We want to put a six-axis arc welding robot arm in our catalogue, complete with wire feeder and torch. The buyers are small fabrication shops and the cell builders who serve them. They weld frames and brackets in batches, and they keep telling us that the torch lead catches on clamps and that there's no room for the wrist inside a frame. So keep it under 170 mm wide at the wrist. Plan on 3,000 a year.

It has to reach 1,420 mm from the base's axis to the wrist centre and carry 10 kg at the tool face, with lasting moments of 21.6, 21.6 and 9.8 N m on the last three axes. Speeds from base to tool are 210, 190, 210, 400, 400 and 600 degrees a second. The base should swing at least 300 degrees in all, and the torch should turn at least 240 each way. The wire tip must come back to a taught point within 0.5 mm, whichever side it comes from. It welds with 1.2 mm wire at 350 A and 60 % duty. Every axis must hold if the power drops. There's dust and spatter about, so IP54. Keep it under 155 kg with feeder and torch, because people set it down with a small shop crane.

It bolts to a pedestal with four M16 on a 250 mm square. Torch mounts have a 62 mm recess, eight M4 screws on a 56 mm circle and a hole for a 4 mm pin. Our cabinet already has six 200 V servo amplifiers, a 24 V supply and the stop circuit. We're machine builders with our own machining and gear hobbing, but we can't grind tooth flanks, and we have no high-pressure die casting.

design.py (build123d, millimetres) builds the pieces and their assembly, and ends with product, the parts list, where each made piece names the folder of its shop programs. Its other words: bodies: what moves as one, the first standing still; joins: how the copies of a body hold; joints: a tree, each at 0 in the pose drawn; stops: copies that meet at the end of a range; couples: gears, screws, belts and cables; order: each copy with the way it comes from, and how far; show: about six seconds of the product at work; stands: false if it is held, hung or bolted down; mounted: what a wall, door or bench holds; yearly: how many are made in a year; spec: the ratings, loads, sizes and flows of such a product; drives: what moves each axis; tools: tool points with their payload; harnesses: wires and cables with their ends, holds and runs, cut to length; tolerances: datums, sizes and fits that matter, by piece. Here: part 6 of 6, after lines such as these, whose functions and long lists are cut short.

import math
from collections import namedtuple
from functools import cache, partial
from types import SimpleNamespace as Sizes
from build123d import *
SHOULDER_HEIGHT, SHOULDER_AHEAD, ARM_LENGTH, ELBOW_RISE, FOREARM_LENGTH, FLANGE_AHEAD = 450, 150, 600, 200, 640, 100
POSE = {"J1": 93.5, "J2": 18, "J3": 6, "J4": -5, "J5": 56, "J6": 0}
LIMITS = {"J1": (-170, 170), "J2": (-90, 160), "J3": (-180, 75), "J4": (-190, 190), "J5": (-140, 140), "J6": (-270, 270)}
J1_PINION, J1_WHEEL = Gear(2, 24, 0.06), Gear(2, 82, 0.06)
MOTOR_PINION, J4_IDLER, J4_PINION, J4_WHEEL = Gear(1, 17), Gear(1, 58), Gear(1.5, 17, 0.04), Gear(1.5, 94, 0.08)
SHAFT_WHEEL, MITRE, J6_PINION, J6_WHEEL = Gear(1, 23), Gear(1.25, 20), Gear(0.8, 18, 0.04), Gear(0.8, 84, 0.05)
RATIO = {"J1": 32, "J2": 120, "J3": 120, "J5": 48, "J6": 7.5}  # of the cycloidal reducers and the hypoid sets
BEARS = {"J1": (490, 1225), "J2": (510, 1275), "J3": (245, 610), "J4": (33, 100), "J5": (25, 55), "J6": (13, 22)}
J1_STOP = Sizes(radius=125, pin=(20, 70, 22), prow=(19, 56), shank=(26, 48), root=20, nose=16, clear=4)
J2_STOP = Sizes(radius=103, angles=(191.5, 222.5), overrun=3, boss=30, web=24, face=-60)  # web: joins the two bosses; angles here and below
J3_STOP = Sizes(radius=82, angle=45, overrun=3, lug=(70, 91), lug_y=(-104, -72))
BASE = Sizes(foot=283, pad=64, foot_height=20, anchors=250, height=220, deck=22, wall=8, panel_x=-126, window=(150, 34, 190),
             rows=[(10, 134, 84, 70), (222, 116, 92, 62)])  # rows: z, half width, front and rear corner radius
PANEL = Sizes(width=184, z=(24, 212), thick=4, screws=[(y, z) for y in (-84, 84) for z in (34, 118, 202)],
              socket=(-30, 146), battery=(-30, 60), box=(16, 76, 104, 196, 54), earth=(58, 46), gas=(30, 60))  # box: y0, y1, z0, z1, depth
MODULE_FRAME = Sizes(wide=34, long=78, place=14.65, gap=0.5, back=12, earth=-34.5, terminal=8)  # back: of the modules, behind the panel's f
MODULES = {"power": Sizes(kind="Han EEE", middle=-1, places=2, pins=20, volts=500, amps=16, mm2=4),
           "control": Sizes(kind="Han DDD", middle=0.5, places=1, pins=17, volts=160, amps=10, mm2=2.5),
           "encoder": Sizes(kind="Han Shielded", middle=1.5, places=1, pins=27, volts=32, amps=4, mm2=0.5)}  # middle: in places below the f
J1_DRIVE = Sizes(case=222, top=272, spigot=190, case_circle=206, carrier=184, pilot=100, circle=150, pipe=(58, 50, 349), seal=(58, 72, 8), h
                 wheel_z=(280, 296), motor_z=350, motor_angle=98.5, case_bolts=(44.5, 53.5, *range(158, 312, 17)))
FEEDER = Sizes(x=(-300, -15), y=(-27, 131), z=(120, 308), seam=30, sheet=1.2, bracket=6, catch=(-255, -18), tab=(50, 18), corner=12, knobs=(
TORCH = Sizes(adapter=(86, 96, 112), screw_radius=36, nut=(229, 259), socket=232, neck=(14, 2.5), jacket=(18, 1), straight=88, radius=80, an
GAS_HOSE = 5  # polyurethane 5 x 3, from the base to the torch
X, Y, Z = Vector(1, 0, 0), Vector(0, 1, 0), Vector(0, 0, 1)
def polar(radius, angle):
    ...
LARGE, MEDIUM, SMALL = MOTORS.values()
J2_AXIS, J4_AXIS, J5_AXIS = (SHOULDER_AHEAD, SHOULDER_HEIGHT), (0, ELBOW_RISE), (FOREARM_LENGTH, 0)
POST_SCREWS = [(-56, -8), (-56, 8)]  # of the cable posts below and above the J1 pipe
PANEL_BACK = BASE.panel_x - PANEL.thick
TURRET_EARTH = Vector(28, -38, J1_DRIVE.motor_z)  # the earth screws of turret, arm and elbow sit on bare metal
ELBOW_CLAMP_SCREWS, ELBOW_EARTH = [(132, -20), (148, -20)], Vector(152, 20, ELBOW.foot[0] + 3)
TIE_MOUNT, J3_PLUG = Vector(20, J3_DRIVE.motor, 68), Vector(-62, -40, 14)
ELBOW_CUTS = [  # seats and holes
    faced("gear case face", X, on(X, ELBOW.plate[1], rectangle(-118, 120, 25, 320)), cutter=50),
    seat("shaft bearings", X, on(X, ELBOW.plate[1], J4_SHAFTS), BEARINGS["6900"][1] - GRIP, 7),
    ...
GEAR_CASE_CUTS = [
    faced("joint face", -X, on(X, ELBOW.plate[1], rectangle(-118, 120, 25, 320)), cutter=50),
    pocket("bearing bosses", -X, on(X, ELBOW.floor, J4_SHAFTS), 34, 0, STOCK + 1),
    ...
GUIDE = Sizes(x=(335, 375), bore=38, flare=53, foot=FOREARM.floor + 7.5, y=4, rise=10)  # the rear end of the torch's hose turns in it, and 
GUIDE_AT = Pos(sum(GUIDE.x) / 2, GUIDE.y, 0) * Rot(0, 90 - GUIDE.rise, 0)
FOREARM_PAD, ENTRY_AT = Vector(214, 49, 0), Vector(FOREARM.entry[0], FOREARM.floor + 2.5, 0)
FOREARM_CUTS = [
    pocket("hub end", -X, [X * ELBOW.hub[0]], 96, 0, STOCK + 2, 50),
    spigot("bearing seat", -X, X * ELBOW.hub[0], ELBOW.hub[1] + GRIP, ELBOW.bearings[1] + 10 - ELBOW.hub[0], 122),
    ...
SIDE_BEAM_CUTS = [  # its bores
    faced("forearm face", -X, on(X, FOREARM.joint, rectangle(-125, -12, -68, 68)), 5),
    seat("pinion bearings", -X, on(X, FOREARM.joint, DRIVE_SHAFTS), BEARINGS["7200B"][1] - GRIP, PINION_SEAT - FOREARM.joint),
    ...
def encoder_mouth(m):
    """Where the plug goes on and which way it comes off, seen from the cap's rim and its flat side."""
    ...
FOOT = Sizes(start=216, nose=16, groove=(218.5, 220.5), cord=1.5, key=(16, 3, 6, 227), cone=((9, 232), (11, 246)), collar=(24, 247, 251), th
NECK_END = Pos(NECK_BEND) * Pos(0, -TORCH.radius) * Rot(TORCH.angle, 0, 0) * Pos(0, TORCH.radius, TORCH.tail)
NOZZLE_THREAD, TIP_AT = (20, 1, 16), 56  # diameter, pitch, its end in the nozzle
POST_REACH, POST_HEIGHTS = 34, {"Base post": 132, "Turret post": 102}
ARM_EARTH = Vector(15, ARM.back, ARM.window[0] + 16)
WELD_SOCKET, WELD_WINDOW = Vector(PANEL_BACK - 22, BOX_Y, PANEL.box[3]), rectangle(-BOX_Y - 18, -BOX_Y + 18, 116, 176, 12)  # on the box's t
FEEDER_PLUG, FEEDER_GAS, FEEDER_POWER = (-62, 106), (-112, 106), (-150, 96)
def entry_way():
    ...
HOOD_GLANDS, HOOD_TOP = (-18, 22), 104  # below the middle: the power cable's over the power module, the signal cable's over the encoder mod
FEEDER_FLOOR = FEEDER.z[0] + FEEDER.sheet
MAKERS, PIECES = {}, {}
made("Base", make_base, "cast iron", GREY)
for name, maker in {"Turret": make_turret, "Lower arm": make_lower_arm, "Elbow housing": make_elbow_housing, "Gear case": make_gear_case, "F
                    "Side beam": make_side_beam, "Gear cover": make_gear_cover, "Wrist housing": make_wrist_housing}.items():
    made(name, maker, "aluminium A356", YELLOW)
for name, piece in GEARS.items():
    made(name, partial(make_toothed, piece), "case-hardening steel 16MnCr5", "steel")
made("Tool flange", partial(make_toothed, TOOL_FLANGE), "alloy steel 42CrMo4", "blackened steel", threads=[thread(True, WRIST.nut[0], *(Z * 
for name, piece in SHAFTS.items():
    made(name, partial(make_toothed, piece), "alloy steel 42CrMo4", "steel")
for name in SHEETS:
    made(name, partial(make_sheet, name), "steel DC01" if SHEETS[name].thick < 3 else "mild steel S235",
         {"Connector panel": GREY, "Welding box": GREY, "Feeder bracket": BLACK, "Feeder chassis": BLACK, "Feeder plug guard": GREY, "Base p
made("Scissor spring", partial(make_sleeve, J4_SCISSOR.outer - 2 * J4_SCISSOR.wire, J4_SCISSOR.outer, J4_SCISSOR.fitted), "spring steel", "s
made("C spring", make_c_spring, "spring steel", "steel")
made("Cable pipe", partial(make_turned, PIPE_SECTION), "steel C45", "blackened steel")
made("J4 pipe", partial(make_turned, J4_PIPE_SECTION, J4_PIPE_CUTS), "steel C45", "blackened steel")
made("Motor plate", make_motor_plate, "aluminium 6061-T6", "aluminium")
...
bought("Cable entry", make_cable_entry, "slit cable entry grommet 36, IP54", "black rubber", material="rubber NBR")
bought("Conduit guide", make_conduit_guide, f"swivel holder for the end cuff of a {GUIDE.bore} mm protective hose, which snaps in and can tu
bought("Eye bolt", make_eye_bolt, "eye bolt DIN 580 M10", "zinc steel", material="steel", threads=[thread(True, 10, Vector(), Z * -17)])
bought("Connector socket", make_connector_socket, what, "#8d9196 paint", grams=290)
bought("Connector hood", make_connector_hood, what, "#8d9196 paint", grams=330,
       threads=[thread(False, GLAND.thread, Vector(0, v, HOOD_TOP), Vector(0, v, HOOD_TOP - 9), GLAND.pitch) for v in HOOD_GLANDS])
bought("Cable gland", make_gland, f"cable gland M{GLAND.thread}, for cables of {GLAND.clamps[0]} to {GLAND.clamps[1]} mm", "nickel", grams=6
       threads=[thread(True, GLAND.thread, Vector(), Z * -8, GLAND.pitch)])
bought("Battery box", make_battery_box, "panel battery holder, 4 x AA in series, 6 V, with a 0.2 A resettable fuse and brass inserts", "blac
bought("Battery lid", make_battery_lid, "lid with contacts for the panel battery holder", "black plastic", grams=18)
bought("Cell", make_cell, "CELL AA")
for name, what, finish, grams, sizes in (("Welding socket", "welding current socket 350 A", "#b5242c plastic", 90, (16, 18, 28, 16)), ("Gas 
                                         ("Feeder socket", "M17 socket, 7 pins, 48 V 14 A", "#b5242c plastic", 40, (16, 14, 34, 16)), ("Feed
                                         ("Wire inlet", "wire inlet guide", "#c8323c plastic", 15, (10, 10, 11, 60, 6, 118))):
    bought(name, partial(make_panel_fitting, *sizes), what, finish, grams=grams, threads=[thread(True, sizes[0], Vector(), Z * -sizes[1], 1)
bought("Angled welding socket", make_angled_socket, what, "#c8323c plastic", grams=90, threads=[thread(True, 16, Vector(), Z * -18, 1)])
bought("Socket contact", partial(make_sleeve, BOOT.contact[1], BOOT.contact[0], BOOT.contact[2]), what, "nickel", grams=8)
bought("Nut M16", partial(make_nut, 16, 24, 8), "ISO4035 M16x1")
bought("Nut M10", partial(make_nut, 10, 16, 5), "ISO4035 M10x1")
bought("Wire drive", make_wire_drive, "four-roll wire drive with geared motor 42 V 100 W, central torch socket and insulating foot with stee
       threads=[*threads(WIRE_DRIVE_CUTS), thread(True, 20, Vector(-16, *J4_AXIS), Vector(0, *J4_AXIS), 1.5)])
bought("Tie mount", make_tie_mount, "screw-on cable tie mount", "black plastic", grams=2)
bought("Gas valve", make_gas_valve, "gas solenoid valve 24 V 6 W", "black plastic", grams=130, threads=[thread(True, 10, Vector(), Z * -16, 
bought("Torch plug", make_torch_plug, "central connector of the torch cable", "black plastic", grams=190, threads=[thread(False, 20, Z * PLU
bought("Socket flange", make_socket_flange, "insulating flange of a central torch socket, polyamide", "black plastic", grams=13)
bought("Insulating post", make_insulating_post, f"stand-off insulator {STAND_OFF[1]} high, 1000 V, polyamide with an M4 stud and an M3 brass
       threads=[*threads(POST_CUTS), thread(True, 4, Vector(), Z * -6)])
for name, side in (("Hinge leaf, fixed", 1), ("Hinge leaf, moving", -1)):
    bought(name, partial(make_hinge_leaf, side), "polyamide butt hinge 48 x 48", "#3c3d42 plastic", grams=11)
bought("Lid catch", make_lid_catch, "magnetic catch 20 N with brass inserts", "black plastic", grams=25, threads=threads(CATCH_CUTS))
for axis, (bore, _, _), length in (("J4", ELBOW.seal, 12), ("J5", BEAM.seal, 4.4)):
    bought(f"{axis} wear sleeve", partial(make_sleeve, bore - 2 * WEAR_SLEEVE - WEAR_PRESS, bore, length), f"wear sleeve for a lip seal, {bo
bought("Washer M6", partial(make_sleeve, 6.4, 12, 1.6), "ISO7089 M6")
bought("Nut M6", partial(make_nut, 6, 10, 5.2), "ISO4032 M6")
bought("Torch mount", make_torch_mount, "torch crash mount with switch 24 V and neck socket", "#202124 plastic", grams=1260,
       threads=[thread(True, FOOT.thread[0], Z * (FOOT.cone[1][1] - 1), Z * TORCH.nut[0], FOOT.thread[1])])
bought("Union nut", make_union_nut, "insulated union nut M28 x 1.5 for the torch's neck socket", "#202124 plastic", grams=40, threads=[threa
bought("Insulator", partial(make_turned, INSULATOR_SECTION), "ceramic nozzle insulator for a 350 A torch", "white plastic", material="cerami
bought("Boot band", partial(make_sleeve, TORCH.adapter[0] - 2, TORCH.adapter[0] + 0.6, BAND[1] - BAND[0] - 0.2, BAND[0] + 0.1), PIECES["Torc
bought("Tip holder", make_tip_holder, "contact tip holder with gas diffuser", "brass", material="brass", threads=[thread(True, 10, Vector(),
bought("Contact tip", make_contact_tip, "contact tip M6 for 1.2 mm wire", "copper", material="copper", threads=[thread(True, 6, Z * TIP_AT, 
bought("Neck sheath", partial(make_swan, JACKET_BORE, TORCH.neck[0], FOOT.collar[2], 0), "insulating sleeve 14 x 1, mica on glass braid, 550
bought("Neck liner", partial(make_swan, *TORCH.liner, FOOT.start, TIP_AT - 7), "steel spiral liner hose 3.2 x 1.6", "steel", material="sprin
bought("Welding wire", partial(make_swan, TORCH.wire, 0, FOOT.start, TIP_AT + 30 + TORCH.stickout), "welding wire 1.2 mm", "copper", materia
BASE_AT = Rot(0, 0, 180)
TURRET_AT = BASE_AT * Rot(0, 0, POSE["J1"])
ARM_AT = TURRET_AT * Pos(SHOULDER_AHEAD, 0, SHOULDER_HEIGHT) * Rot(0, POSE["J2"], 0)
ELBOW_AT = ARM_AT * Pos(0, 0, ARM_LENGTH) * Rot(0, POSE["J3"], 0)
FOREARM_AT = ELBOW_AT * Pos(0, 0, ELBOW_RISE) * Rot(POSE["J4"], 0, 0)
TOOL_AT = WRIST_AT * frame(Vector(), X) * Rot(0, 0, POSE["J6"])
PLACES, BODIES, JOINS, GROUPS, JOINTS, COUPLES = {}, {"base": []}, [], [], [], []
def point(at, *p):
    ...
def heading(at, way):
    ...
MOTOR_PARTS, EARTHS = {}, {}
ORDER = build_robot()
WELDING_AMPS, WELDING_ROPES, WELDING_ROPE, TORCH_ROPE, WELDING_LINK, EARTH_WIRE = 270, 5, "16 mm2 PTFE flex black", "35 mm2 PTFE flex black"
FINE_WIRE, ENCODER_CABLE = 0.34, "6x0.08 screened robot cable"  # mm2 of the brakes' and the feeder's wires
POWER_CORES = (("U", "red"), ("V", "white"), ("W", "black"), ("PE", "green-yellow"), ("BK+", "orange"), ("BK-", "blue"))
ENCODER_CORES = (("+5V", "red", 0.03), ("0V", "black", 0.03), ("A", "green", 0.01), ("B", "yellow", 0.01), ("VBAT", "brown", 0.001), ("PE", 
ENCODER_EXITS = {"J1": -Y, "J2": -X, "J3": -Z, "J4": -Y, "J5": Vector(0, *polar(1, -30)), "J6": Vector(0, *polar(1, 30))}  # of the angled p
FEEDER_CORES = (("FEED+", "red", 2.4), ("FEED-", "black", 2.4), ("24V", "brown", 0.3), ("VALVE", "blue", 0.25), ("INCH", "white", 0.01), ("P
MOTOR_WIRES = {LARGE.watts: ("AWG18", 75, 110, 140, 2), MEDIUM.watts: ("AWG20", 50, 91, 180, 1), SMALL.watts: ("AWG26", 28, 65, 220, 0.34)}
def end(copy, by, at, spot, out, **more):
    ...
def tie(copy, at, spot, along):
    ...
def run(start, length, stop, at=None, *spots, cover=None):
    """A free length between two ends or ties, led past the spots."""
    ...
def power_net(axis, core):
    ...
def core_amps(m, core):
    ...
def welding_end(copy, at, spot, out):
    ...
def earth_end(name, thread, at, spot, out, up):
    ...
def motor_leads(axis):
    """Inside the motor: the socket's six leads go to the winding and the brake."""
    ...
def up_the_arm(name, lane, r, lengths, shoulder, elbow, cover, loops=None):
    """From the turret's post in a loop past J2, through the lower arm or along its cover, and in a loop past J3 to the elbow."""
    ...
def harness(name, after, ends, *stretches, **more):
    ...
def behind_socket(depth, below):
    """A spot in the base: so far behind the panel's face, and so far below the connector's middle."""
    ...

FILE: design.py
def robot_harness():
    """It is laid while the panel, the welding box and all covers are still off."""
    keyed = "by a numbered sleeve on its branch"
    back, below = MODULE_FRAME.back, {name: module.middle * MODULE_FRAME.place for name, module in MODULES.items()}
    in_line = lambda depth, level: {"at": point(BASE_AT, *behind_socket(depth, level)), "along": heading(BASE_AT, X)}
    ends = {**{f"{name} module": end("Connector panel-1", f"heavy-duty {module.pins}", BASE_AT, behind_socket(back, below[name]), X, drawn="Connector socket-1", amps=module.amps, mm2=module.mm2)
               for name, module in MODULES.items()},
            "frame earth": end("Connector socket-1", "ferrule", BASE_AT, behind_socket(back, MODULE_FRAME.earth), X),
            "earths": {"by": "splice", **in_line(back + 45, MODULE_FRAME.earth)},
            "jackets": {"by": "strip", **in_line(back + 40, below["encoder"])},
            "returns": {"by": "splice", "at": point(BASE_AT, -80, PANEL.socket[0] + 34, PANEL.socket[1] - 34), "along": heading(BASE_AT, Y)},
            "cells": end("Battery box-1", "solder", BASE_AT, (PANEL_BACK + 50, *PANEL.battery), X, row=Y, pitch=10),
            "weld in": welding_end("Angled welding socket-1", BASE_AT, WELD_SOCKET - Z * 18, -Z),
            "weld out": welding_end("Welding socket-1", ELBOW_AT, (*FEEDER_POWER, FEEDER.z[0] - 16), -Z),
            "gas in": end("Gas union-1", "fitting", BASE_AT, (PANEL_BACK + 14, *PANEL.gas), X),
            "feeder": end("Feeder socket-1", "M17 7", ELBOW_AT, (*FEEDER_PLUG, FEEDER.z[0] - 16), -Z),
            "gas out": end("Gas valve-1", "fitting", ELBOW_AT, (*FEEDER_GAS, FEEDER_FLOOR - 16), -Z),
            "base earth": earth_end("base", 6, BASE_AT, (BASE.panel_x, *PANEL.earth), Z, X), "turret earth": earth_end("turret", 5, TURRET_AT, TURRET_EARTH, -Y, Z),
            "arm earth": earth_end("arm", 6, ARM_AT, ARM_EARTH, Z, Y), "elbow earth": earth_end("elbow", 5, ELBOW_AT, ELBOW_EARTH, Y, -Z)}
    cables = [{"kind": "gas hose", "d": GAS_HOSE, "from": "gas in", "to": "gas out"}]
    wires = [*(["WELD", "weld in.1", "weld out.1", WELDING_ROPE, WELDING_AMPS / WELDING_ROPES] for _ in range(WELDING_ROPES)), ["0V", "cells.2", "returns.1", "AWG26 black", 0.001],
             *([net, f"power module.{18 + k}" if "FEED" in net else f"control module.{10 + k}", f"feeder.{k}", f"{FINE_WIRE} mm2 PTFE flex {colour}", amps] for k, (net, colour, amps) in enumerate(FEEDER_CORES, 1)),
             ["PE", "frame earth.1", "earths.1", EARTH_WIRE, 0],
             *(["PE", f"{a} earth.1", f"{b} earth.1", EARTH_WIRE, 0] for a, b in (("base", "turret"), ("turret", "arm"), ("arm", "elbow")))]
    for n, (axis, link) in enumerate(zip(POSE, (TURRET_AT, TURRET_AT, ELBOW_AT, ELBOW_AT, FOREARM_AT, FOREARM_AT))):
        parts = MOTOR_PARTS[axis]
        m, (plug, _, high, reach) = parts.m, parts.plug
        lie = {"exit": heading(link, Vector(0, *polar(1, -110)))} if axis == "J4" else {"row": Y}  # J4's plug is angled, as the elbow's guard stands ahead of it
        ends[f"{axis} power"] = end(parts.socket, plug, parts.socket_at, (reach, 0, high), X, keyed=keyed, **lie)
        ends[f"{axis} encoder"] = {**end(parts.outlet, "M8 8" if m is SMALL else "M12 8", parts.outlet_at, *encoder_mouth(m), keyed=keyed), "exit": heading(link, ENCODER_EXITS[axis])}
        pins = [*(f"power module.{3 * n + k}" for k in (1, 2, 3)), "earths.1", *(f"control module.{2 * n + k}" for k in (1, 2))]
        wires += [[power_net(axis, core), pins[k - 1], f"{axis} power.{k}", f"{FINE_WIRE if k > 4 else MOTOR_WIRES[m.watts][-1]} mm2 PTFE flex {colour}", core_amps(m, core)]
                  for k, (core, colour) in enumerate(POWER_CORES, 1)]
        signals = [[f"{axis} {net}" if net in ("+5V", "A", "B") else net, str(6 * n + k), str(k), colour, amps] for k, (net, colour, amps) in enumerate(ENCODER_CORES, 1)]
        cables.append({"kind": ENCODER_CABLE, "from": "jackets", "to": f"{axis} encoder", "cores": signals})
        supply, ground, a, b = (f"encoder module.{4 * n + k}" for k in (1, 2, 3, 4))
        wires += [[net, f"jackets.{core}", pin, f"AWG26 {colour}", amps] for (net, core, _, colour, amps), pin in zip(signals, (supply, "returns.1", a, b, "cells.1", f"encoder module.{25 + n // 2}"))]
        wires.append(["0V", "returns.1", ground, "AWG26 black", signals[1][-1]])
    post = POST_SCREWS[0][0] + POST_REACH + 16
    posts = {"pins": in_line(back + 20, below["encoder"]), "loom": {"at": point(BASE_AT, 0, -64, 140), "along": heading(BASE_AT, X)},
             "base": tie("Base post-1", BASE_AT, (post, 0, BASE.height - BASE.deck - POST_HEIGHTS["Base post"]), Z),
             "turret": tie("Turret post-1", TURRET_AT, (post, 0, J1_DRIVE.motor_z + POST_HEIGHTS["Turret post"]), Z)}
    in_base = [run("power module", 128, "loom"), run("control module", 126, "loom"), run("frame earth", 40, "earths"), run("earths", 98, "loom"),
               run("encoder module", 20, "pins"), run("pins", 20, "jackets"), run("jackets", 90, "loom"),
               run("loom", 275, "base", BASE_AT, (55, -55, 122), (85, -15, 75), (45, 0, 30), (5, 0, 42), cover="ties"),
               run("base", 418, "turret", TURRET_AT, (2, 0, 290), (6, 0, 385), cover="grey sleeve"), run("pins", 50, "returns"),
               run("weld in", 285, "base", BASE_AT, (-142, 46, 142), (-115, 48, 128), (-78, 60, 108), (-45, 75, 68), (-18, 48, 30), (-6, 12, 44), cover="black sleeve"),
               run("cells", 115, "pins", BASE_AT, (-58, -28, 80), (-68, -28, 108)), run("gas in", 165, "base", BASE_AT, (-70, 25, 52), (-28, 14, 38)),
               run("base earth", 200, "base", BASE_AT, (-112, 56, 76), (-75, 45, 62), (-30, 22, 36))]
    on_turret = [run("turret", 225, "J1 power", TURRET_AT, (-16, -24, 485), (-58, -56, 480), (-98, -20, 457), cover="shrink"),
                 run("turret", 285, "J1 encoder", TURRET_AT, (-18, -24, 485), (-60, -48, 488), (-112, 0, 500)),
                 run("turret", 290, "J2 power", TURRET_AT, (5, -28, 485), (42, -50, 455), (50, 0, 400), (50, 48, 378), cover="shrink"),
                 run("turret", 420, "J2 encoder", TURRET_AT, (5, -28, 488), (48, -50, 460), (58, -5, 412), (62, 62, 366), (72, 115, 346)),
                 run("turret", 230, "turret earth", TURRET_AT, (5, -28, 485), (24, -62, 450), (28, -72, 380))]
    grey = up_the_arm("grey", 0, 16, (235, 510, 480), [(-59, -167, 310), (10, -212, 300), (83, -220, 340), (134, -204, 415), (166, -178, 495)],
                      [(-5, -175, -20), (-10, -235, 20), (15, -288, 45), (73, -295, 70), (112, -245, 85), (112, -175, 80)], "grey sleeve", "grey sleeve 33")
    weld = up_the_arm("weld", 1, 9, (235, 535, 525), [(-32, -166, 300), (41, -220, 285), (121, -240, 320), (168, -230, 394), (189, -208, 483)],
                      [(13, -212, -15), (16, -277, 27), (57, -331, 55), (123, -325, 80), (157, -258, 95), (148, -181, 90)], "black sleeve")
    line = up_the_arm("line", 2, 9, (225, 485, 590), [(-20, -165, 310), (34, -228, 310), (95, -252, 360), (135, -240, 435), (157, -212, 509)],
                      [(-18, -219, -25), (-5, -298, 10), (60, -358, 30), (142, -352, 55), (184, -278, 78), (172, -190, 84)], "black sleeve 16")
    holds = {"behind J4": tie("Tie mount-1", ELBOW_AT, TIE_MOUNT + Vector(-11, 13, 0), -X),
             "forearm": {"by": "Cable entry-1", "at": point(FOREARM_AT, *ENTRY_AT), "along": heading(FOREARM_AT, entry_way()), "after": "Cable entry-1"},
             "elbow": {"at": point(ELBOW_AT, 106, -12, 34), "along": heading(ELBOW_AT, Y)},
             "under feeder": {"at": point(ELBOW_AT, -20, 15, 62), "along": heading(ELBOW_AT, -X)}}
    on_elbow = [run("grey middle", 110, "arm earth"), run("grey elbow", 100, "elbow", cover="grey sleeve"), run("elbow", 135, "elbow earth", ELBOW_AT, (116, 35, 42), (135, 62, 52)),
                run("elbow", 320, "J3 power", ELBOW_AT, (105, 45, 10), (50, 52, -70), (-25, 50, -108), cover="shrink"),
                run("elbow", 350, "J3 encoder", ELBOW_AT, (100, 50, 10), (40, 75, -55), (-45, 95, -72)),
                run("elbow", 175, "J4 power", ELBOW_AT, (100, 40, 36), (70, 62, 30), (42, 74, 36), cover="shrink"),
                run("elbow", 295, "J4 encoder", ELBOW_AT, (92, 38, 40), (50, 44, 52), (0, 42, 52), (-45, 32, 72), (-76, 44, 85)),
                run("elbow", 185, "behind J4", ELBOW_AT, (95, 32, 42), (60, 28, 48), (40, 2, 60), cover="black sleeve"),
                run("behind J4", 410, "forearm", ELBOW_AT, (-14, -15, 88), (4, -12, 135), (30, -15, 172), (70, -14, 188), (150, -17, 194), (220, -17, 200), cover="black sleeve"),
                *(run("forearm", 125, f"{axis} power", FOREARM_AT, (276, -62, side * 3), (288, -92, side * 4), cover="shrink") for axis, side in (("J5", 1), ("J6", -1))),
                *(run("forearm", 72, f"{axis} encoder") for axis in ("J5", "J6")),
                run("weld elbow", 570, "weld out", ELBOW_AT, (132, -35, 38), (116, 14, 0), (85, 24, -24), (40, 15, -60), (-30, 12, -62), (-92, 30, -22), (-140, 80, 30), cover="black sleeve"),
                run("line elbow", 320, "under feeder", ELBOW_AT, (148, -35, 38), (135, 15, 12), (100, 38, 2), (60, 30, 25), (20, 20, 54), cover="black sleeve 16"),
                run("under feeder", 165, "feeder", ELBOW_AT, (-60, 22, 52), (-74, 55, 28), (-64, 88, 24), cover="shrink"), run("under feeder", 185, "gas out", ELBOW_AT, (-75, 25, 58), (-108, 80, 55))]
    return harness("Robot harness", "@torch", ends, (posts, in_base + on_turret), grey, weld, line, (holds, on_elbow), wires=wires, cables=cables)


def feeder_harnesses():
    floor, after = FEEDER.z[0], "Wire inlet-1"
    inch, purge = (end(f"Feeder button-{k}", "solder", ELBOW_AT, (FEEDER.x[1] - 24, FEEDER.button_y, z), -X, row=Y, pitch=6) for k, z in enumerate(FEEDER.buttons, 1))
    ends = {"socket": end("Feeder socket-1", "solder", ELBOW_AT, (*FEEDER_PLUG, floor + 14), Z, row=Y, pitch=2), "drive": end("Wire drive-1", "lead", ELBOW_AT, (-200, 88, 190), Y, row=X, pitch=4),
            "valve": end("Gas valve-1", "lead", ELBOW_AT, (FEEDER_GAS[0] + 13, FEEDER_GAS[1], floor + 40), X, row=Y, pitch=6), "inch": inch, "purge": purge,
            "torch": end("Wire drive-1", "solder", ELBOW_AT, (-45, 12, ELBOW_RISE), Y, row=X, pitch=4)}
    pins = {"FEED+": ["drive.1"], "FEED-": ["drive.2"], "VALVE": ["valve.2"], "INCH": ["inch.2"], "PURGE": ["purge.2"], "CRASH": ["torch.2"], "24V": ["valve.1", "inch.1", "purge.1", "torch.1"]}
    wires = [[net, f"socket.{k}", pin, f"AWG22 {colour}", amps] for k, (net, colour, amps) in enumerate(FEEDER_CORES, 1) for pin in pins[net]]
    runs = [run("socket", 215, "drive", ELBOW_AT, (-80, 118, 195), (-170, 118, 200)), run("socket", 55, "valve"), run("socket", 140, "inch"), run("socket", 85, "purge"), run("socket", 145, "torch")]
    current = {"socket": welding_end("Welding socket-1", ELBOW_AT, (*FEEDER_POWER, floor + 18), Z), "drive": welding_end("Wire drive-1", ELBOW_AT, (-85, 24, 232), Y)}
    gas = {"valve": end("Gas valve-1", "fitting", ELBOW_AT, (FEEDER_GAS[0], FEEDER_GAS[1] - 13, floor + 22), -Y), "drive": end("Wire drive-1", "fitting", ELBOW_AT, (-85, 24, 175), Y)}
    return [harness("Feeder wiring", after, ends, ({}, runs), wires=wires),
            harness("Feeder current link", after, current, ({}, [run("socket", 181, "drive", ELBOW_AT, (-140, 98, 205), (-100, 75, 232))]), wires=[["WELD", "socket.1", "drive.1", WELDING_LINK, WELDING_AMPS]]),
            harness("Feeder gas link", after, gas, ({}, [run("valve", 87, "drive")]), cables=[{"kind": "gas hose", "d": GAS_HOSE, "from": "valve", "to": "drive"}])]


def torch_cable():
    """Four copper ropes, the gas hose, the wire's liner and the crash switch's pair, loose in one cover.

    Through J4, where the wrist's wires lie beside it, the cover is a close sleeve. From the guide on it is a wide, soft hose of polyurethane film on a fine wire helix, which folds like a bellows
    where J5 bends it; a stiff polyamide conduit would kink there. The guide holds only the hose: the ropes slide and twist inside it.
    """
    ends = {"feeder": end("Wire drive-1", "push-pull 6", ELBOW_AT, (FEEDER.x[1] + 54, *J4_AXIS), X, drawn="Torch plug-1", amps=90, mm2=35), "torch": welding_end("Torch mount-1", TOOL_AT, (0, 0, TORCH.adapter[2] + 22), -Z)}
    holds = {"guide": {"by": "Conduit guide-1", "at": point(FOREARM_AT * GUIDE_AT, 0, 0, 0), "along": heading(FOREARM_AT * GUIDE_AT, Z)}}
    runs = [run("feeder", 322, "guide", FOREARM_AT, (150, 5, 4), (235, 8, 0), cover="black sleeve"),
            run("guide", 470, "torch", FOREARM_AT, (409, 4, 21), (459, 4, 52), (513, 3, 74), (571, 2, 72), (619, 1, 40), (652, 0, -9), (680, 0, -60), cover=f"black sleeve {GUIDE.bore - 1}")]
    ropes = [["WELD", f"feeder.{k}", f"torch.{k}", TORCH_ROPE, WELDING_AMPS / 4] for k in (1, 2, 3, 4)]
    switch = [["24V", "feeder.5", "torch.5", "AWG22 PTFE brown", 0.01], ["CRASH", "feeder.6", "torch.6", "AWG22 PTFE green", 0.01]]
    return harness("Torch cable", "Torch adapter-1", ends, (holds, runs), wires=ropes + switch, cables=[{"kind": kind, "d": d, "from": "feeder", "to": "torch"} for kind, d in (("gas hose", GAS_HOSE), ("wire liner hose", 4.5))])


def controller_cable(k, name, d, length):
    x, y, z = PANEL_BACK - HOOD_TOP - 23, PANEL.socket[0], PANEL.socket[1] - HOOD_GLANDS[k]
    ends = {"gland": end("Connector hood-1", "mould", BASE_AT, (x, y, z), -X, drawn=f"Cable gland-{k + 1}"), "cabinet": {"by": "open", "at": point(BASE_AT, x - 190, y + 25 * k, d / 2 + 0.5), "out": heading(BASE_AT, X)}}
    return {"name": name, "ends": ends, "runs": [run("gland", length, "cabinet", BASE_AT, (x - 70 + 15 * k, y + 10 * k, z / 2 + 10))], "cables": [{"kind": "robot connection cable", "d": d, "from": "gland", "to": "cabinet"}]}


HARNESSES = [*map(motor_leads, POSE), *feeder_harnesses(), robot_harness(), torch_cable(), controller_cable(0, "Power cable", 15, 270), controller_cable(1, "Signal cable", 12, 245)]


@cache
def shape(piece):
    return MAKERS[piece]()


def copies(piece):
    return [shape(piece).moved(place) for place in PLACES[piece]]


if __name__ == "__main__":
    assembly = Compound(children=[
        *copies("Base"),  # Base
        *copies("J1 reducer case"),  # J1 reducer case
        *copies("J1 reducer carrier"),  # J1 reducer carrier
        *copies("J1 reducer input"),  # J1 reducer input
        *copies("Cap screw M10x40"),  # Cap screw M10x40
        *copies("Cable pipe"),  # Cable pipe
        *copies("J1 pipe liner"),  # J1 pipe liner
        *copies("Base post"),  # Base post
        *copies("Cap screw M5x10"),  # Cap screw M5x10
        *copies("Stop pin"),  # Stop pin
        *copies("J1 centre wheel"),  # J1 centre wheel
        *copies("Cap screw M6x16"),  # Cap screw M6x16
        *copies("Bearing 6814 inner"),  # Bearing 6814 inner
        *copies("Bearing 6814 outer"),  # Bearing 6814 outer
        *copies("O-ring 190x2"),  # O-ring 190x2
        *copies("Turret"),  # Turret
        *copies("Stop dog"),  # Stop dog
        *copies("Washer screw M8x45"),  # Washer screw M8x45
        *copies("Stop buffer"),  # Stop buffer
        *copies("Grease plug"),  # Grease plug
        *copies("Seal 58x72x8"),  # Seal 58x72x8
        *copies("Large motor shaft"),  # Large motor shaft
        *copies("Large rotor"),  # Large rotor
        *copies("Bearing 6205 inner"),  # Bearing 6205 inner
        *copies("Bearing 6205 outer"),  # Bearing 6205 outer
        *copies("Large motor case"),  # Large motor case
        *copies("Large stator"),  # Large stator
        *copies("Large power socket"),  # Large power socket
        *copies("Large motor flange"),  # Large motor flange
        *copies("Seal 25x40x7"),  # Seal 25x40x7
        *copies("Key 6x25"),  # Key 6x25
        *copies("J1 pinion"),  # J1 pinion
        *copies("Large brake"),  # Large brake
        *copies("Large brake disc"),  # Large brake disc
        *copies("Bearing 6203 inner"),  # Bearing 6203 inner
        *copies("Bearing 6203 outer"),  # Bearing 6203 outer
        *copies("Magnet holder"),  # Magnet holder
        *copies("Encoder magnet"),  # Encoder magnet
        *copies("Wave washer 40"),  # Wave washer 40
        *copies("Large motor shield"),  # Large motor shield
        *copies("Cap screw M4x20"),  # Cap screw M4x20
        *copies("Large tie screw"),  # Large tie screw
        *copies("Large encoder board"),  # Large encoder board
        *copies("Encoder socket"),  # Encoder socket
        *copies("Cap screw M2.5x5"),  # Cap screw M2.5x5
        *copies("Large encoder cap"),  # Large encoder cap
        *copies("O-ring 110x2"),  # O-ring 110x2
        *copies("Cap screw M8x30"),  # Cap screw M8x30
        *copies("Turret post"),  # Turret post
        *copies("Eye bolt"),  # Eye bolt
        *copies("Lower arm"),  # Lower arm
        *copies("J2 reducer case"),  # J2 reducer case
        *copies("J2 reducer carrier"),  # J2 reducer carrier
        *copies("O-ring 135x2"),  # O-ring 135x2
        *copies("O-ring 106x2"),  # O-ring 106x2
        *copies("Cap screw M8x40"),  # Cap screw M8x40
        *copies("J2 reducer input"),  # J2 reducer input
        *copies("Cap screw M8x35"),  # Cap screw M8x35
        *copies("J3 reducer case"),  # J3 reducer case
        *copies("J3 reducer carrier"),  # J3 reducer carrier
        *copies("O-ring 102x2"),  # O-ring 102x2
        *copies("O-ring 78x2"),  # O-ring 78x2
        *copies("Cap screw M6x30"),  # Cap screw M6x30
        *copies("Medium motor shaft"),  # Medium motor shaft
        *copies("Medium rotor"),  # Medium rotor
        *copies("Medium motor case"),  # Medium motor case
        *copies("Medium stator"),  # Medium stator
        *copies("Medium power socket"),  # Medium power socket
        *copies("Medium motor flange"),  # Medium motor flange
        *copies("Seal 17x30x6"),  # Seal 17x30x6
        *copies("Key 5x16"),  # Key 5x16
        *copies("J3 reducer input"),  # J3 reducer input
        *copies("Cap screw M5x30"),  # Cap screw M5x30
        *copies("Medium brake"),  # Medium brake
        *copies("Medium brake disc"),  # Medium brake disc
        *copies("Bearing 6201 inner"),  # Bearing 6201 inner
        *copies("Bearing 6201 outer"),  # Bearing 6201 outer
        *copies("Wave washer 32"),  # Wave washer 32
        *copies("Medium motor shield"),  # Medium motor shield
        *copies("Cap screw M3x16"),  # Cap screw M3x16
        *copies("Medium tie screw"),  # Medium tie screw
        *copies("Medium encoder board"),  # Medium encoder board
        *copies("Medium encoder cap"),  # Medium encoder cap
        *copies("Cap screw M3x20"),  # Cap screw M3x20
        *copies("O-ring 80x1.5"),  # O-ring 80x1.5
        *copies("Washer screw M8x25"),  # Washer screw M8x25
        *copies("Turret clamp"),  # Turret clamp
        *copies("Cap screw M5x8"),  # Cap screw M5x8
        *copies("Elbow housing"),  # Elbow housing
        *copies("Gear case"),  # Gear case
        *copies("Bearing 71816 inner"),  # Bearing 71816 inner
        *copies("Bearing 71816 outer"),  # Bearing 71816 outer
        *copies("J4 spacer"),  # J4 spacer
        *copies("Seal 85x100x9"),  # Seal 85x100x9
        *copies("Side beam"),  # Side beam
        *copies("Bearing RA6008 inner"),  # Bearing RA6008 inner
        *copies("Bearing RA6008 outer"),  # Bearing RA6008 outer
        *copies("Shim 71x76"),  # Shim 71x76
        *copies("Seal ring"),  # Seal ring
        *copies("Button screw M3x8"),  # Button screw M3x8
        *copies("Seal 64x74x4"),  # Seal 64x74x4
        *copies("Wrist housing"),  # Wrist housing
        *copies("Needle bearing"),  # Needle bearing
        *copies("J6 cross shaft"),  # J6 cross shaft
        *copies("Bearing 688 inner"),  # Bearing 688 inner
        *copies("Bearing 688 outer"),  # Bearing 688 outer
        *copies("Key 2x7"),  # Key 2x7
        *copies("Mitre gear"),  # Mitre gear
        *copies("Sealing cap"),  # Sealing cap
        *copies("Wrist bush"),  # Wrist bush

        *copies("Seal 55x63x5"),  # Seal 55x63x5
        *copies("Cap screw M3x6"),  # Cap screw M3x6
        *copies("Tool flange"),  # Tool flange
        *copies("Dowel 4x10"),  # Dowel 4x10
        *copies("J6 lock nut"),  # J6 lock nut
        *copies("C spring"),  # C spring
        *copies("Key 3x8"),  # Key 3x8
        *copies("J6 scissor half"),  # J6 scissor half
        *copies("Key 2x6"),  # Key 2x6
        *copies("J6 wheel"),  # J6 wheel
        *copies("J6 case"),  # J6 case
        *copies("Clamp ring"),  # Clamp ring
        *copies("Seal 64x76x5"),  # Seal 64x76x5
        *copies("Cap screw M3x12"),  # Cap screw M3x12
        *copies("J6 ring shaft"),  # J6 ring shaft
        *copies("Bearing 6804 inner"),  # Bearing 6804 inner
        *copies("Bearing 6804 outer"),  # Bearing 6804 outer
        *copies("Shim 8x14"),  # Shim 8x14
        *copies("Shim 12x18"),  # Shim 12x18
        *copies("Key 3x7"),  # Key 3x7
        *copies("J5 ring gear"),  # J5 ring gear
        *copies("J5 wear sleeve"),  # J5 wear sleeve
        *copies("Ring gear shim"),  # Ring gear shim
        *copies("Shim 60x65"),  # Shim 60x65
        *copies("Cap screw M4x12"),  # Cap screw M4x12
        *copies("J5 hypoid pinion"),  # J5 hypoid pinion
        *copies("Shim 10x16"),  # Shim 10x16
        *copies("Bearing 7200B inner"),  # Bearing 7200B inner
        *copies("Bearing 7200B outer"),  # Bearing 7200B outer
        *copies("Pinion nut"),  # Pinion nut
        *copies("Drive shaft"),  # Drive shaft
        *copies("Dowel 3x14"),  # Dowel 3x14
        *copies("Key 2x8"),  # Key 2x8
        *copies("Shim 25x30"),  # Shim 25x30
        *copies("Pinion sleeve"),  # Pinion sleeve
        *copies("J6 hypoid pinion"),  # J6 hypoid pinion
        *copies("J6 ring gear"),  # J6 ring gear
        *copies("Gear cover"),  # Gear cover
        *copies("Bearing 698 inner"),  # Bearing 698 inner
        *copies("Bearing 698 outer"),  # Bearing 698 outer
        *copies("Cap screw M4x10"),  # Cap screw M4x10
        *copies("Oil gauge"),  # Oil gauge
        *copies("Oil plug"),  # Oil plug
        *copies("Forearm"),  # Forearm
        *copies("Wave washer 19"),  # Wave washer 19
        *copies("Bearing 6800 inner"),  # Bearing 6800 inner
        *copies("Bearing 6800 outer"),  # Bearing 6800 outer
        *copies("Seal 12x19x5"),  # Seal 12x19x5
        *copies("J4 wear sleeve"),  # J4 wear sleeve
        *copies("Dowel 6x16"),  # Dowel 6x16
        *copies("Dowel 5x16"),  # Dowel 5x16
        *copies("Diamond pin"),  # Diamond pin
        *copies("Button screw M4x6"),  # Button screw M4x6
        *copies("Conduit guide"),  # Conduit guide
        *copies("Button screw M4x14"),  # Button screw M4x14
        *copies("Cap screw M6x25"),  # Cap screw M6x25
        *copies("Cap screw M6x65"),  # Cap screw M6x65
        *copies("Motor plate"),  # Motor plate
        *copies("Drive shaft wheel"),  # Drive shaft wheel
        *copies("Small motor shaft"),  # Small motor shaft
        *copies("Small rotor"),  # Small rotor
        *copies("Bearing 6900 inner"),  # Bearing 6900 inner
        *copies("Bearing 6900 outer"),  # Bearing 6900 outer
        *copies("Small motor case"),  # Small motor case
        *copies("Small stator"),  # Small stator
        *copies("Small power socket"),  # Small power socket
        *copies("Small motor flange"),  # Small motor flange
        *copies("Seal 10x18x4"),  # Seal 10x18x4
        *copies("Motor pinion"),  # Motor pinion
        *copies("Small brake"),  # Small brake
        *copies("Small brake disc"),  # Small brake disc
        *copies("Small motor shield"),  # Small motor shield
        *copies("Cap screw M2.5x14"),  # Cap screw M2.5x14
        *copies("Small tie screw"),  # Small tie screw
        *copies("Small encoder board"),  # Small encoder board
        *copies("Small encoder socket"),  # Small encoder socket
        *copies("Small encoder cap"),  # Small encoder cap
        *copies("Cap screw M2x18"),  # Cap screw M2x18
        *copies("Cap screw M4x16"),  # Cap screw M4x16
        *copies("Pull dowel"),  # Pull dowel
        *copies("Shim 80x86"),  # Shim 80x86
        *copies("J4 wheel"),  # J4 wheel
        *copies("Scissor spring"),  # Scissor spring
        *copies("J4 scissor half"),  # J4 scissor half
        *copies("Retaining ring"),  # Retaining ring
        *copies("J4 pipe"),  # J4 pipe
        *copies("O-ring 57.5x1.5"),  # O-ring 57.5x1.5
        *copies("J4 last shaft"),  # J4 last shaft
        *copies("J4 idler wheel"),  # J4 idler wheel
        *copies("J4 first shaft"),  # J4 first shaft
        *copies("Seal 60x72x7"),  # Seal 60x72x7
        *copies("Cap screw M8x70"),  # Cap screw M8x70
        *copies("Tie mount"),  # Tie mount
        *copies("Cap screw M4x8"),  # Cap screw M4x8
        *copies("Sealed power socket"),  # Sealed power socket
        *copies("O-ring 30x1"),  # O-ring 30x1
        *copies("J4 pipe liner"),  # J4 pipe liner
        *copies("Long stop buffer"),  # Long stop buffer
        *copies("Feeder bracket"),  # Feeder bracket
        *copies("Cap screw M8x20"),  # Cap screw M8x20
        *copies("Elbow clamp"),  # Elbow clamp
        *copies("Washer screw M6x20"),  # Washer screw M6x20
        *copies("Feeder chassis"),  # Feeder chassis
        *copies("Feeder button"),  # Feeder button
        *copies("Nut M16"),  # Nut M16
        *copies("Feeder socket"),  # Feeder socket
        *copies("Welding socket"),  # Welding socket
        *copies("Gas valve"),  # Gas valve
        *copies("Nut M10"),  # Nut M10
        *copies("Feeder plug guard"),  # Feeder plug guard
        *copies("Tapping screw 2.9x6.5"),  # Tapping screw 2.9x6.5
        *copies("Wire drive"),  # Wire drive
        *copies("Insulating post"),  # Insulating post
        *copies("Socket flange"),  # Socket flange
        *copies("Lid catch"),  # Lid catch
        *copies("Wire inlet"),  # Wire inlet
        *copies("Feeder cover"),  # Feeder cover
        *copies("Hinge leaf, fixed"),  # Hinge leaf, fixed
        *copies("Hinge leaf, moving"),  # Hinge leaf, moving
        *copies("Feeder lid"),  # Feeder lid
        *copies("Cap screw M6x20"),  # Cap screw M6x20
        *copies("Torch plug"),  # Torch plug
        *copies("Torch adapter"),  # Torch adapter
        *copies("Torch mount"),  # Torch mount
        *copies("Boot band"),  # Boot band
        *copies("Cap screw M5x20"),  # Cap screw M5x20
        *copies("Torch neck"),  # Torch neck
        *copies("Neck foot"),  # Neck foot
        *copies("Key 3x6"),  # Key 3x6
        *copies("Neck sheath"),  # Neck sheath
        *copies("Neck jacket"),  # Neck jacket
        *copies("Union nut"),  # Union nut
        *copies("Nozzle seat"),  # Nozzle seat
        *copies("Insulator"),  # Insulator
        *copies("Tip holder"),  # Tip holder
        *copies("Contact tip"),  # Contact tip
        *copies("Gas nozzle"),  # Gas nozzle
        *copies("O-ring 13.5x1.5"),  # O-ring 13.5x1.5
        *copies("Neck liner"),  # Neck liner
        *copies("Welding wire"),  # Welding wire
        *copies("Connector panel"),  # Connector panel
        *copies("Connector socket"),  # Connector socket
        *copies("Battery box"),  # Battery box
        *copies("Cell"),  # Cell
        *copies("Battery lid"),  # Battery lid
        *copies("Button screw M4x10"),  # Button screw M4x10
        *copies("Gas union"),  # Gas union
        *copies("Washer M6"),  # Washer M6
        *copies("Nut M6"),  # Nut M6
        *copies("Welding box"),  # Welding box
        *copies("Angled welding socket"),  # Angled welding socket
        *copies("Socket contact"),  # Socket contact
        *copies("Cap screw M6x12"),  # Cap screw M6x12
        *copies("Cap screw M4x6"),  # Cap screw M4x6
        *copies("Connector hood"),  # Connector hood
        *copies("Cable gland"),  # Cable gland
        *copies("Arm cover"),  # Arm cover
        *copies("Button screw M6x10"),  # Button screw M6x10
        *copies("Cap screw M6x10"),  # Cap screw M6x10
        *copies("Turret cover"),  # Turret cover
        *copies("Elbow guard"),  # Elbow guard
        *copies("Cable entry"),  # Cable entry
        *copies("Motor cover"),  # Motor cover
    ])

GEARING = {"J1": RATIO["J1"] * J1_WHEEL.teeth / J1_PINION.teeth, "J2": RATIO["J2"], "J3": RATIO["J3"], "J4": J4_WHEEL.teeth / J4_PINION.teeth * (J4_IDLER.teeth / MOTOR_PINION.teeth) ** 2,
           "J5": RATIO["J5"] * SHAFT_WHEEL.teeth / MOTOR_PINION.teeth, "J6": RATIO["J6"] * J6_WHEEL.teeth / J6_PINION.teeth * SHAFT_WHEEL.teeth / MOTOR_PINION.teeth}
SPEEDS = {"J1": 210, "J2": 190, "J3": 210, "J4": 400, "J5": 400, "J6": 600}
EFFICIENCY = {"J1": 0.8, "J2": 0.8, "J3": 0.8, "J4": 0.92, "J5": 0.7, "J6": 0.75}
WRIST_MOMENTS = {"J4": 21.6, "J5": 21.6, "J6": 9.8}


def joint_torque(axis, k):
    """Lasting (0) or peak (1): what the motor gives through the gearing, or what the gearing bears, if that is less."""
    return min(round(MOTOR_PARTS[axis].m.torque[k] * EFFICIENCY[axis] * GEARING[axis]), BEARS[axis][k])


# The axis, its angle from the zero, and what meets there.
J1_STOP_ANGLE = 180 - 2 * math.degrees(math.asin((J1_STOP.pin[0] + J1_STOP.nose) / 4 / J1_STOP.radius))
HARD_STOPS = [*(("J1", side * J1_STOP_ANGLE, "Stop dog-1", "Stop pin-1") for side in (-1, 1)),
              ("J2", LIMITS["J2"][0] - J2_STOP.overrun, "Lower arm-1", "Stop buffer-2"), ("J2", LIMITS["J2"][1] + J2_STOP.overrun, "Lower arm-1", "Stop buffer-1"),
              *(("J3", limit + math.copysign(J3_STOP.overrun, limit), "Long stop buffer-1", "Lower arm-1") for limit in LIMITS["J3"])]


def located(cuts):
    """Dowel holes whose places are held close."""
    return {"general": "ISO 2768-mK", "features": [{"at": point(Pos(), *(spot - cut.way * 3)), "d": cut.d, "position": 0.02} for cut in cuts if cut.name == "dowels" for spot in cut.spots]}


TOLERANCES = {"Forearm": located(FOREARM_CUTS), "Side beam": located(SIDE_BEAM_CUTS), "Gear case": located(GEAR_CASE_CUTS),
              "Elbow housing": located(ELBOW_CUTS), "together": [["Motor plate", "Forearm"]]}  # the motor plate's dowel holes are reamed once its meshes are set

product = {
    "name": "Six-axis arc welding robot",
    "yearly": 3000,
    "pieces": {name: PIECES[name] for name in PLACES},
    "bodies": BODIES,
    "joins": JOINS,
    "joints": sorted(JOINTS, key=lambda joint: (joint["name"] not in POSE, joint["name"])),
    "stops": [*({"joint": axis, "at": round(angle - POSE[axis], 1), "between": pair} for axis, angle, *pair in HARD_STOPS),
              {"joint": "feeder lid", "at": 0, "between": ["Feeder lid-1", "Lid catch-1"]}, {"joint": "feeder lid", "at": 180, "between": ["Hinge leaf, moving-1", "Hinge leaf, fixed-1"]}],
    "couples": COUPLES,
    "drives": [{"joint": axis, "by": [MOTOR_PARTS[axis].stator, MOTOR_PARTS[axis].magnets], "rated": joint_torque(axis, 0), "peak": joint_torque(axis, 1),
                "speed": SPEEDS[axis], "brake": True, **({"with": "J5"} if axis == "J6" else {})} for axis in POSE],
    "tools": [{"on": "Tool flange-1", "at": point(TOOL_AT, 0, 0, FLANGE_AHEAD), "payload_kg": 10}],
    "harnesses": HARNESSES,
    "tolerances": TOLERANCES,
    "order": GROUPS + ORDER,
    "stands": False,
    "mounted": ["Base-1"],  # by four M16 bolts
    "show": [{"move": {"J1": -35, "J2": -25, "J3": -20, "J5": 15}, "seconds": 1.2},
             {"move": {"J1": -20, "J2": 22, "J3": -8, "J4": 35, "J5": -10, "J6": -140}, "seconds": 1.3},
             {"move": {"J1": 20, "J2": 22, "J3": -8, "J4": -25, "J5": -10, "J6": 140}, "seconds": 2.6, "steady": True},
             {"move": {axis: 0 for axis in POSE}, "seconds": 1.2}],
    "spec": {"grams": 140000, "volts": 200, "ip": 54,  # 130 kg for the arm, and an estimated 10 kg of feeder and torch
             "loads": [{"on": "Tool flange-1", "newtons": 100, "way": [0, 0, -1]}, {"on": "Feeder bracket-1", "newtons": 120, "way": [0, 0, -1]},
                       *({"joint": axis, "newton_metres": moment} for axis, moment in WRIST_MOMENTS.items())],
             # Ahead of the neck the gas runs in hoses and bought units.
             "flows": [{"of": "argon", "bar": 0.5, "in": point(TOOL_AT, 3.1, 0, FOOT.start + 3), "out": point(TOOL_AT * NECK_END, 5.5, 0, TIP_AT + 29)}]},
}
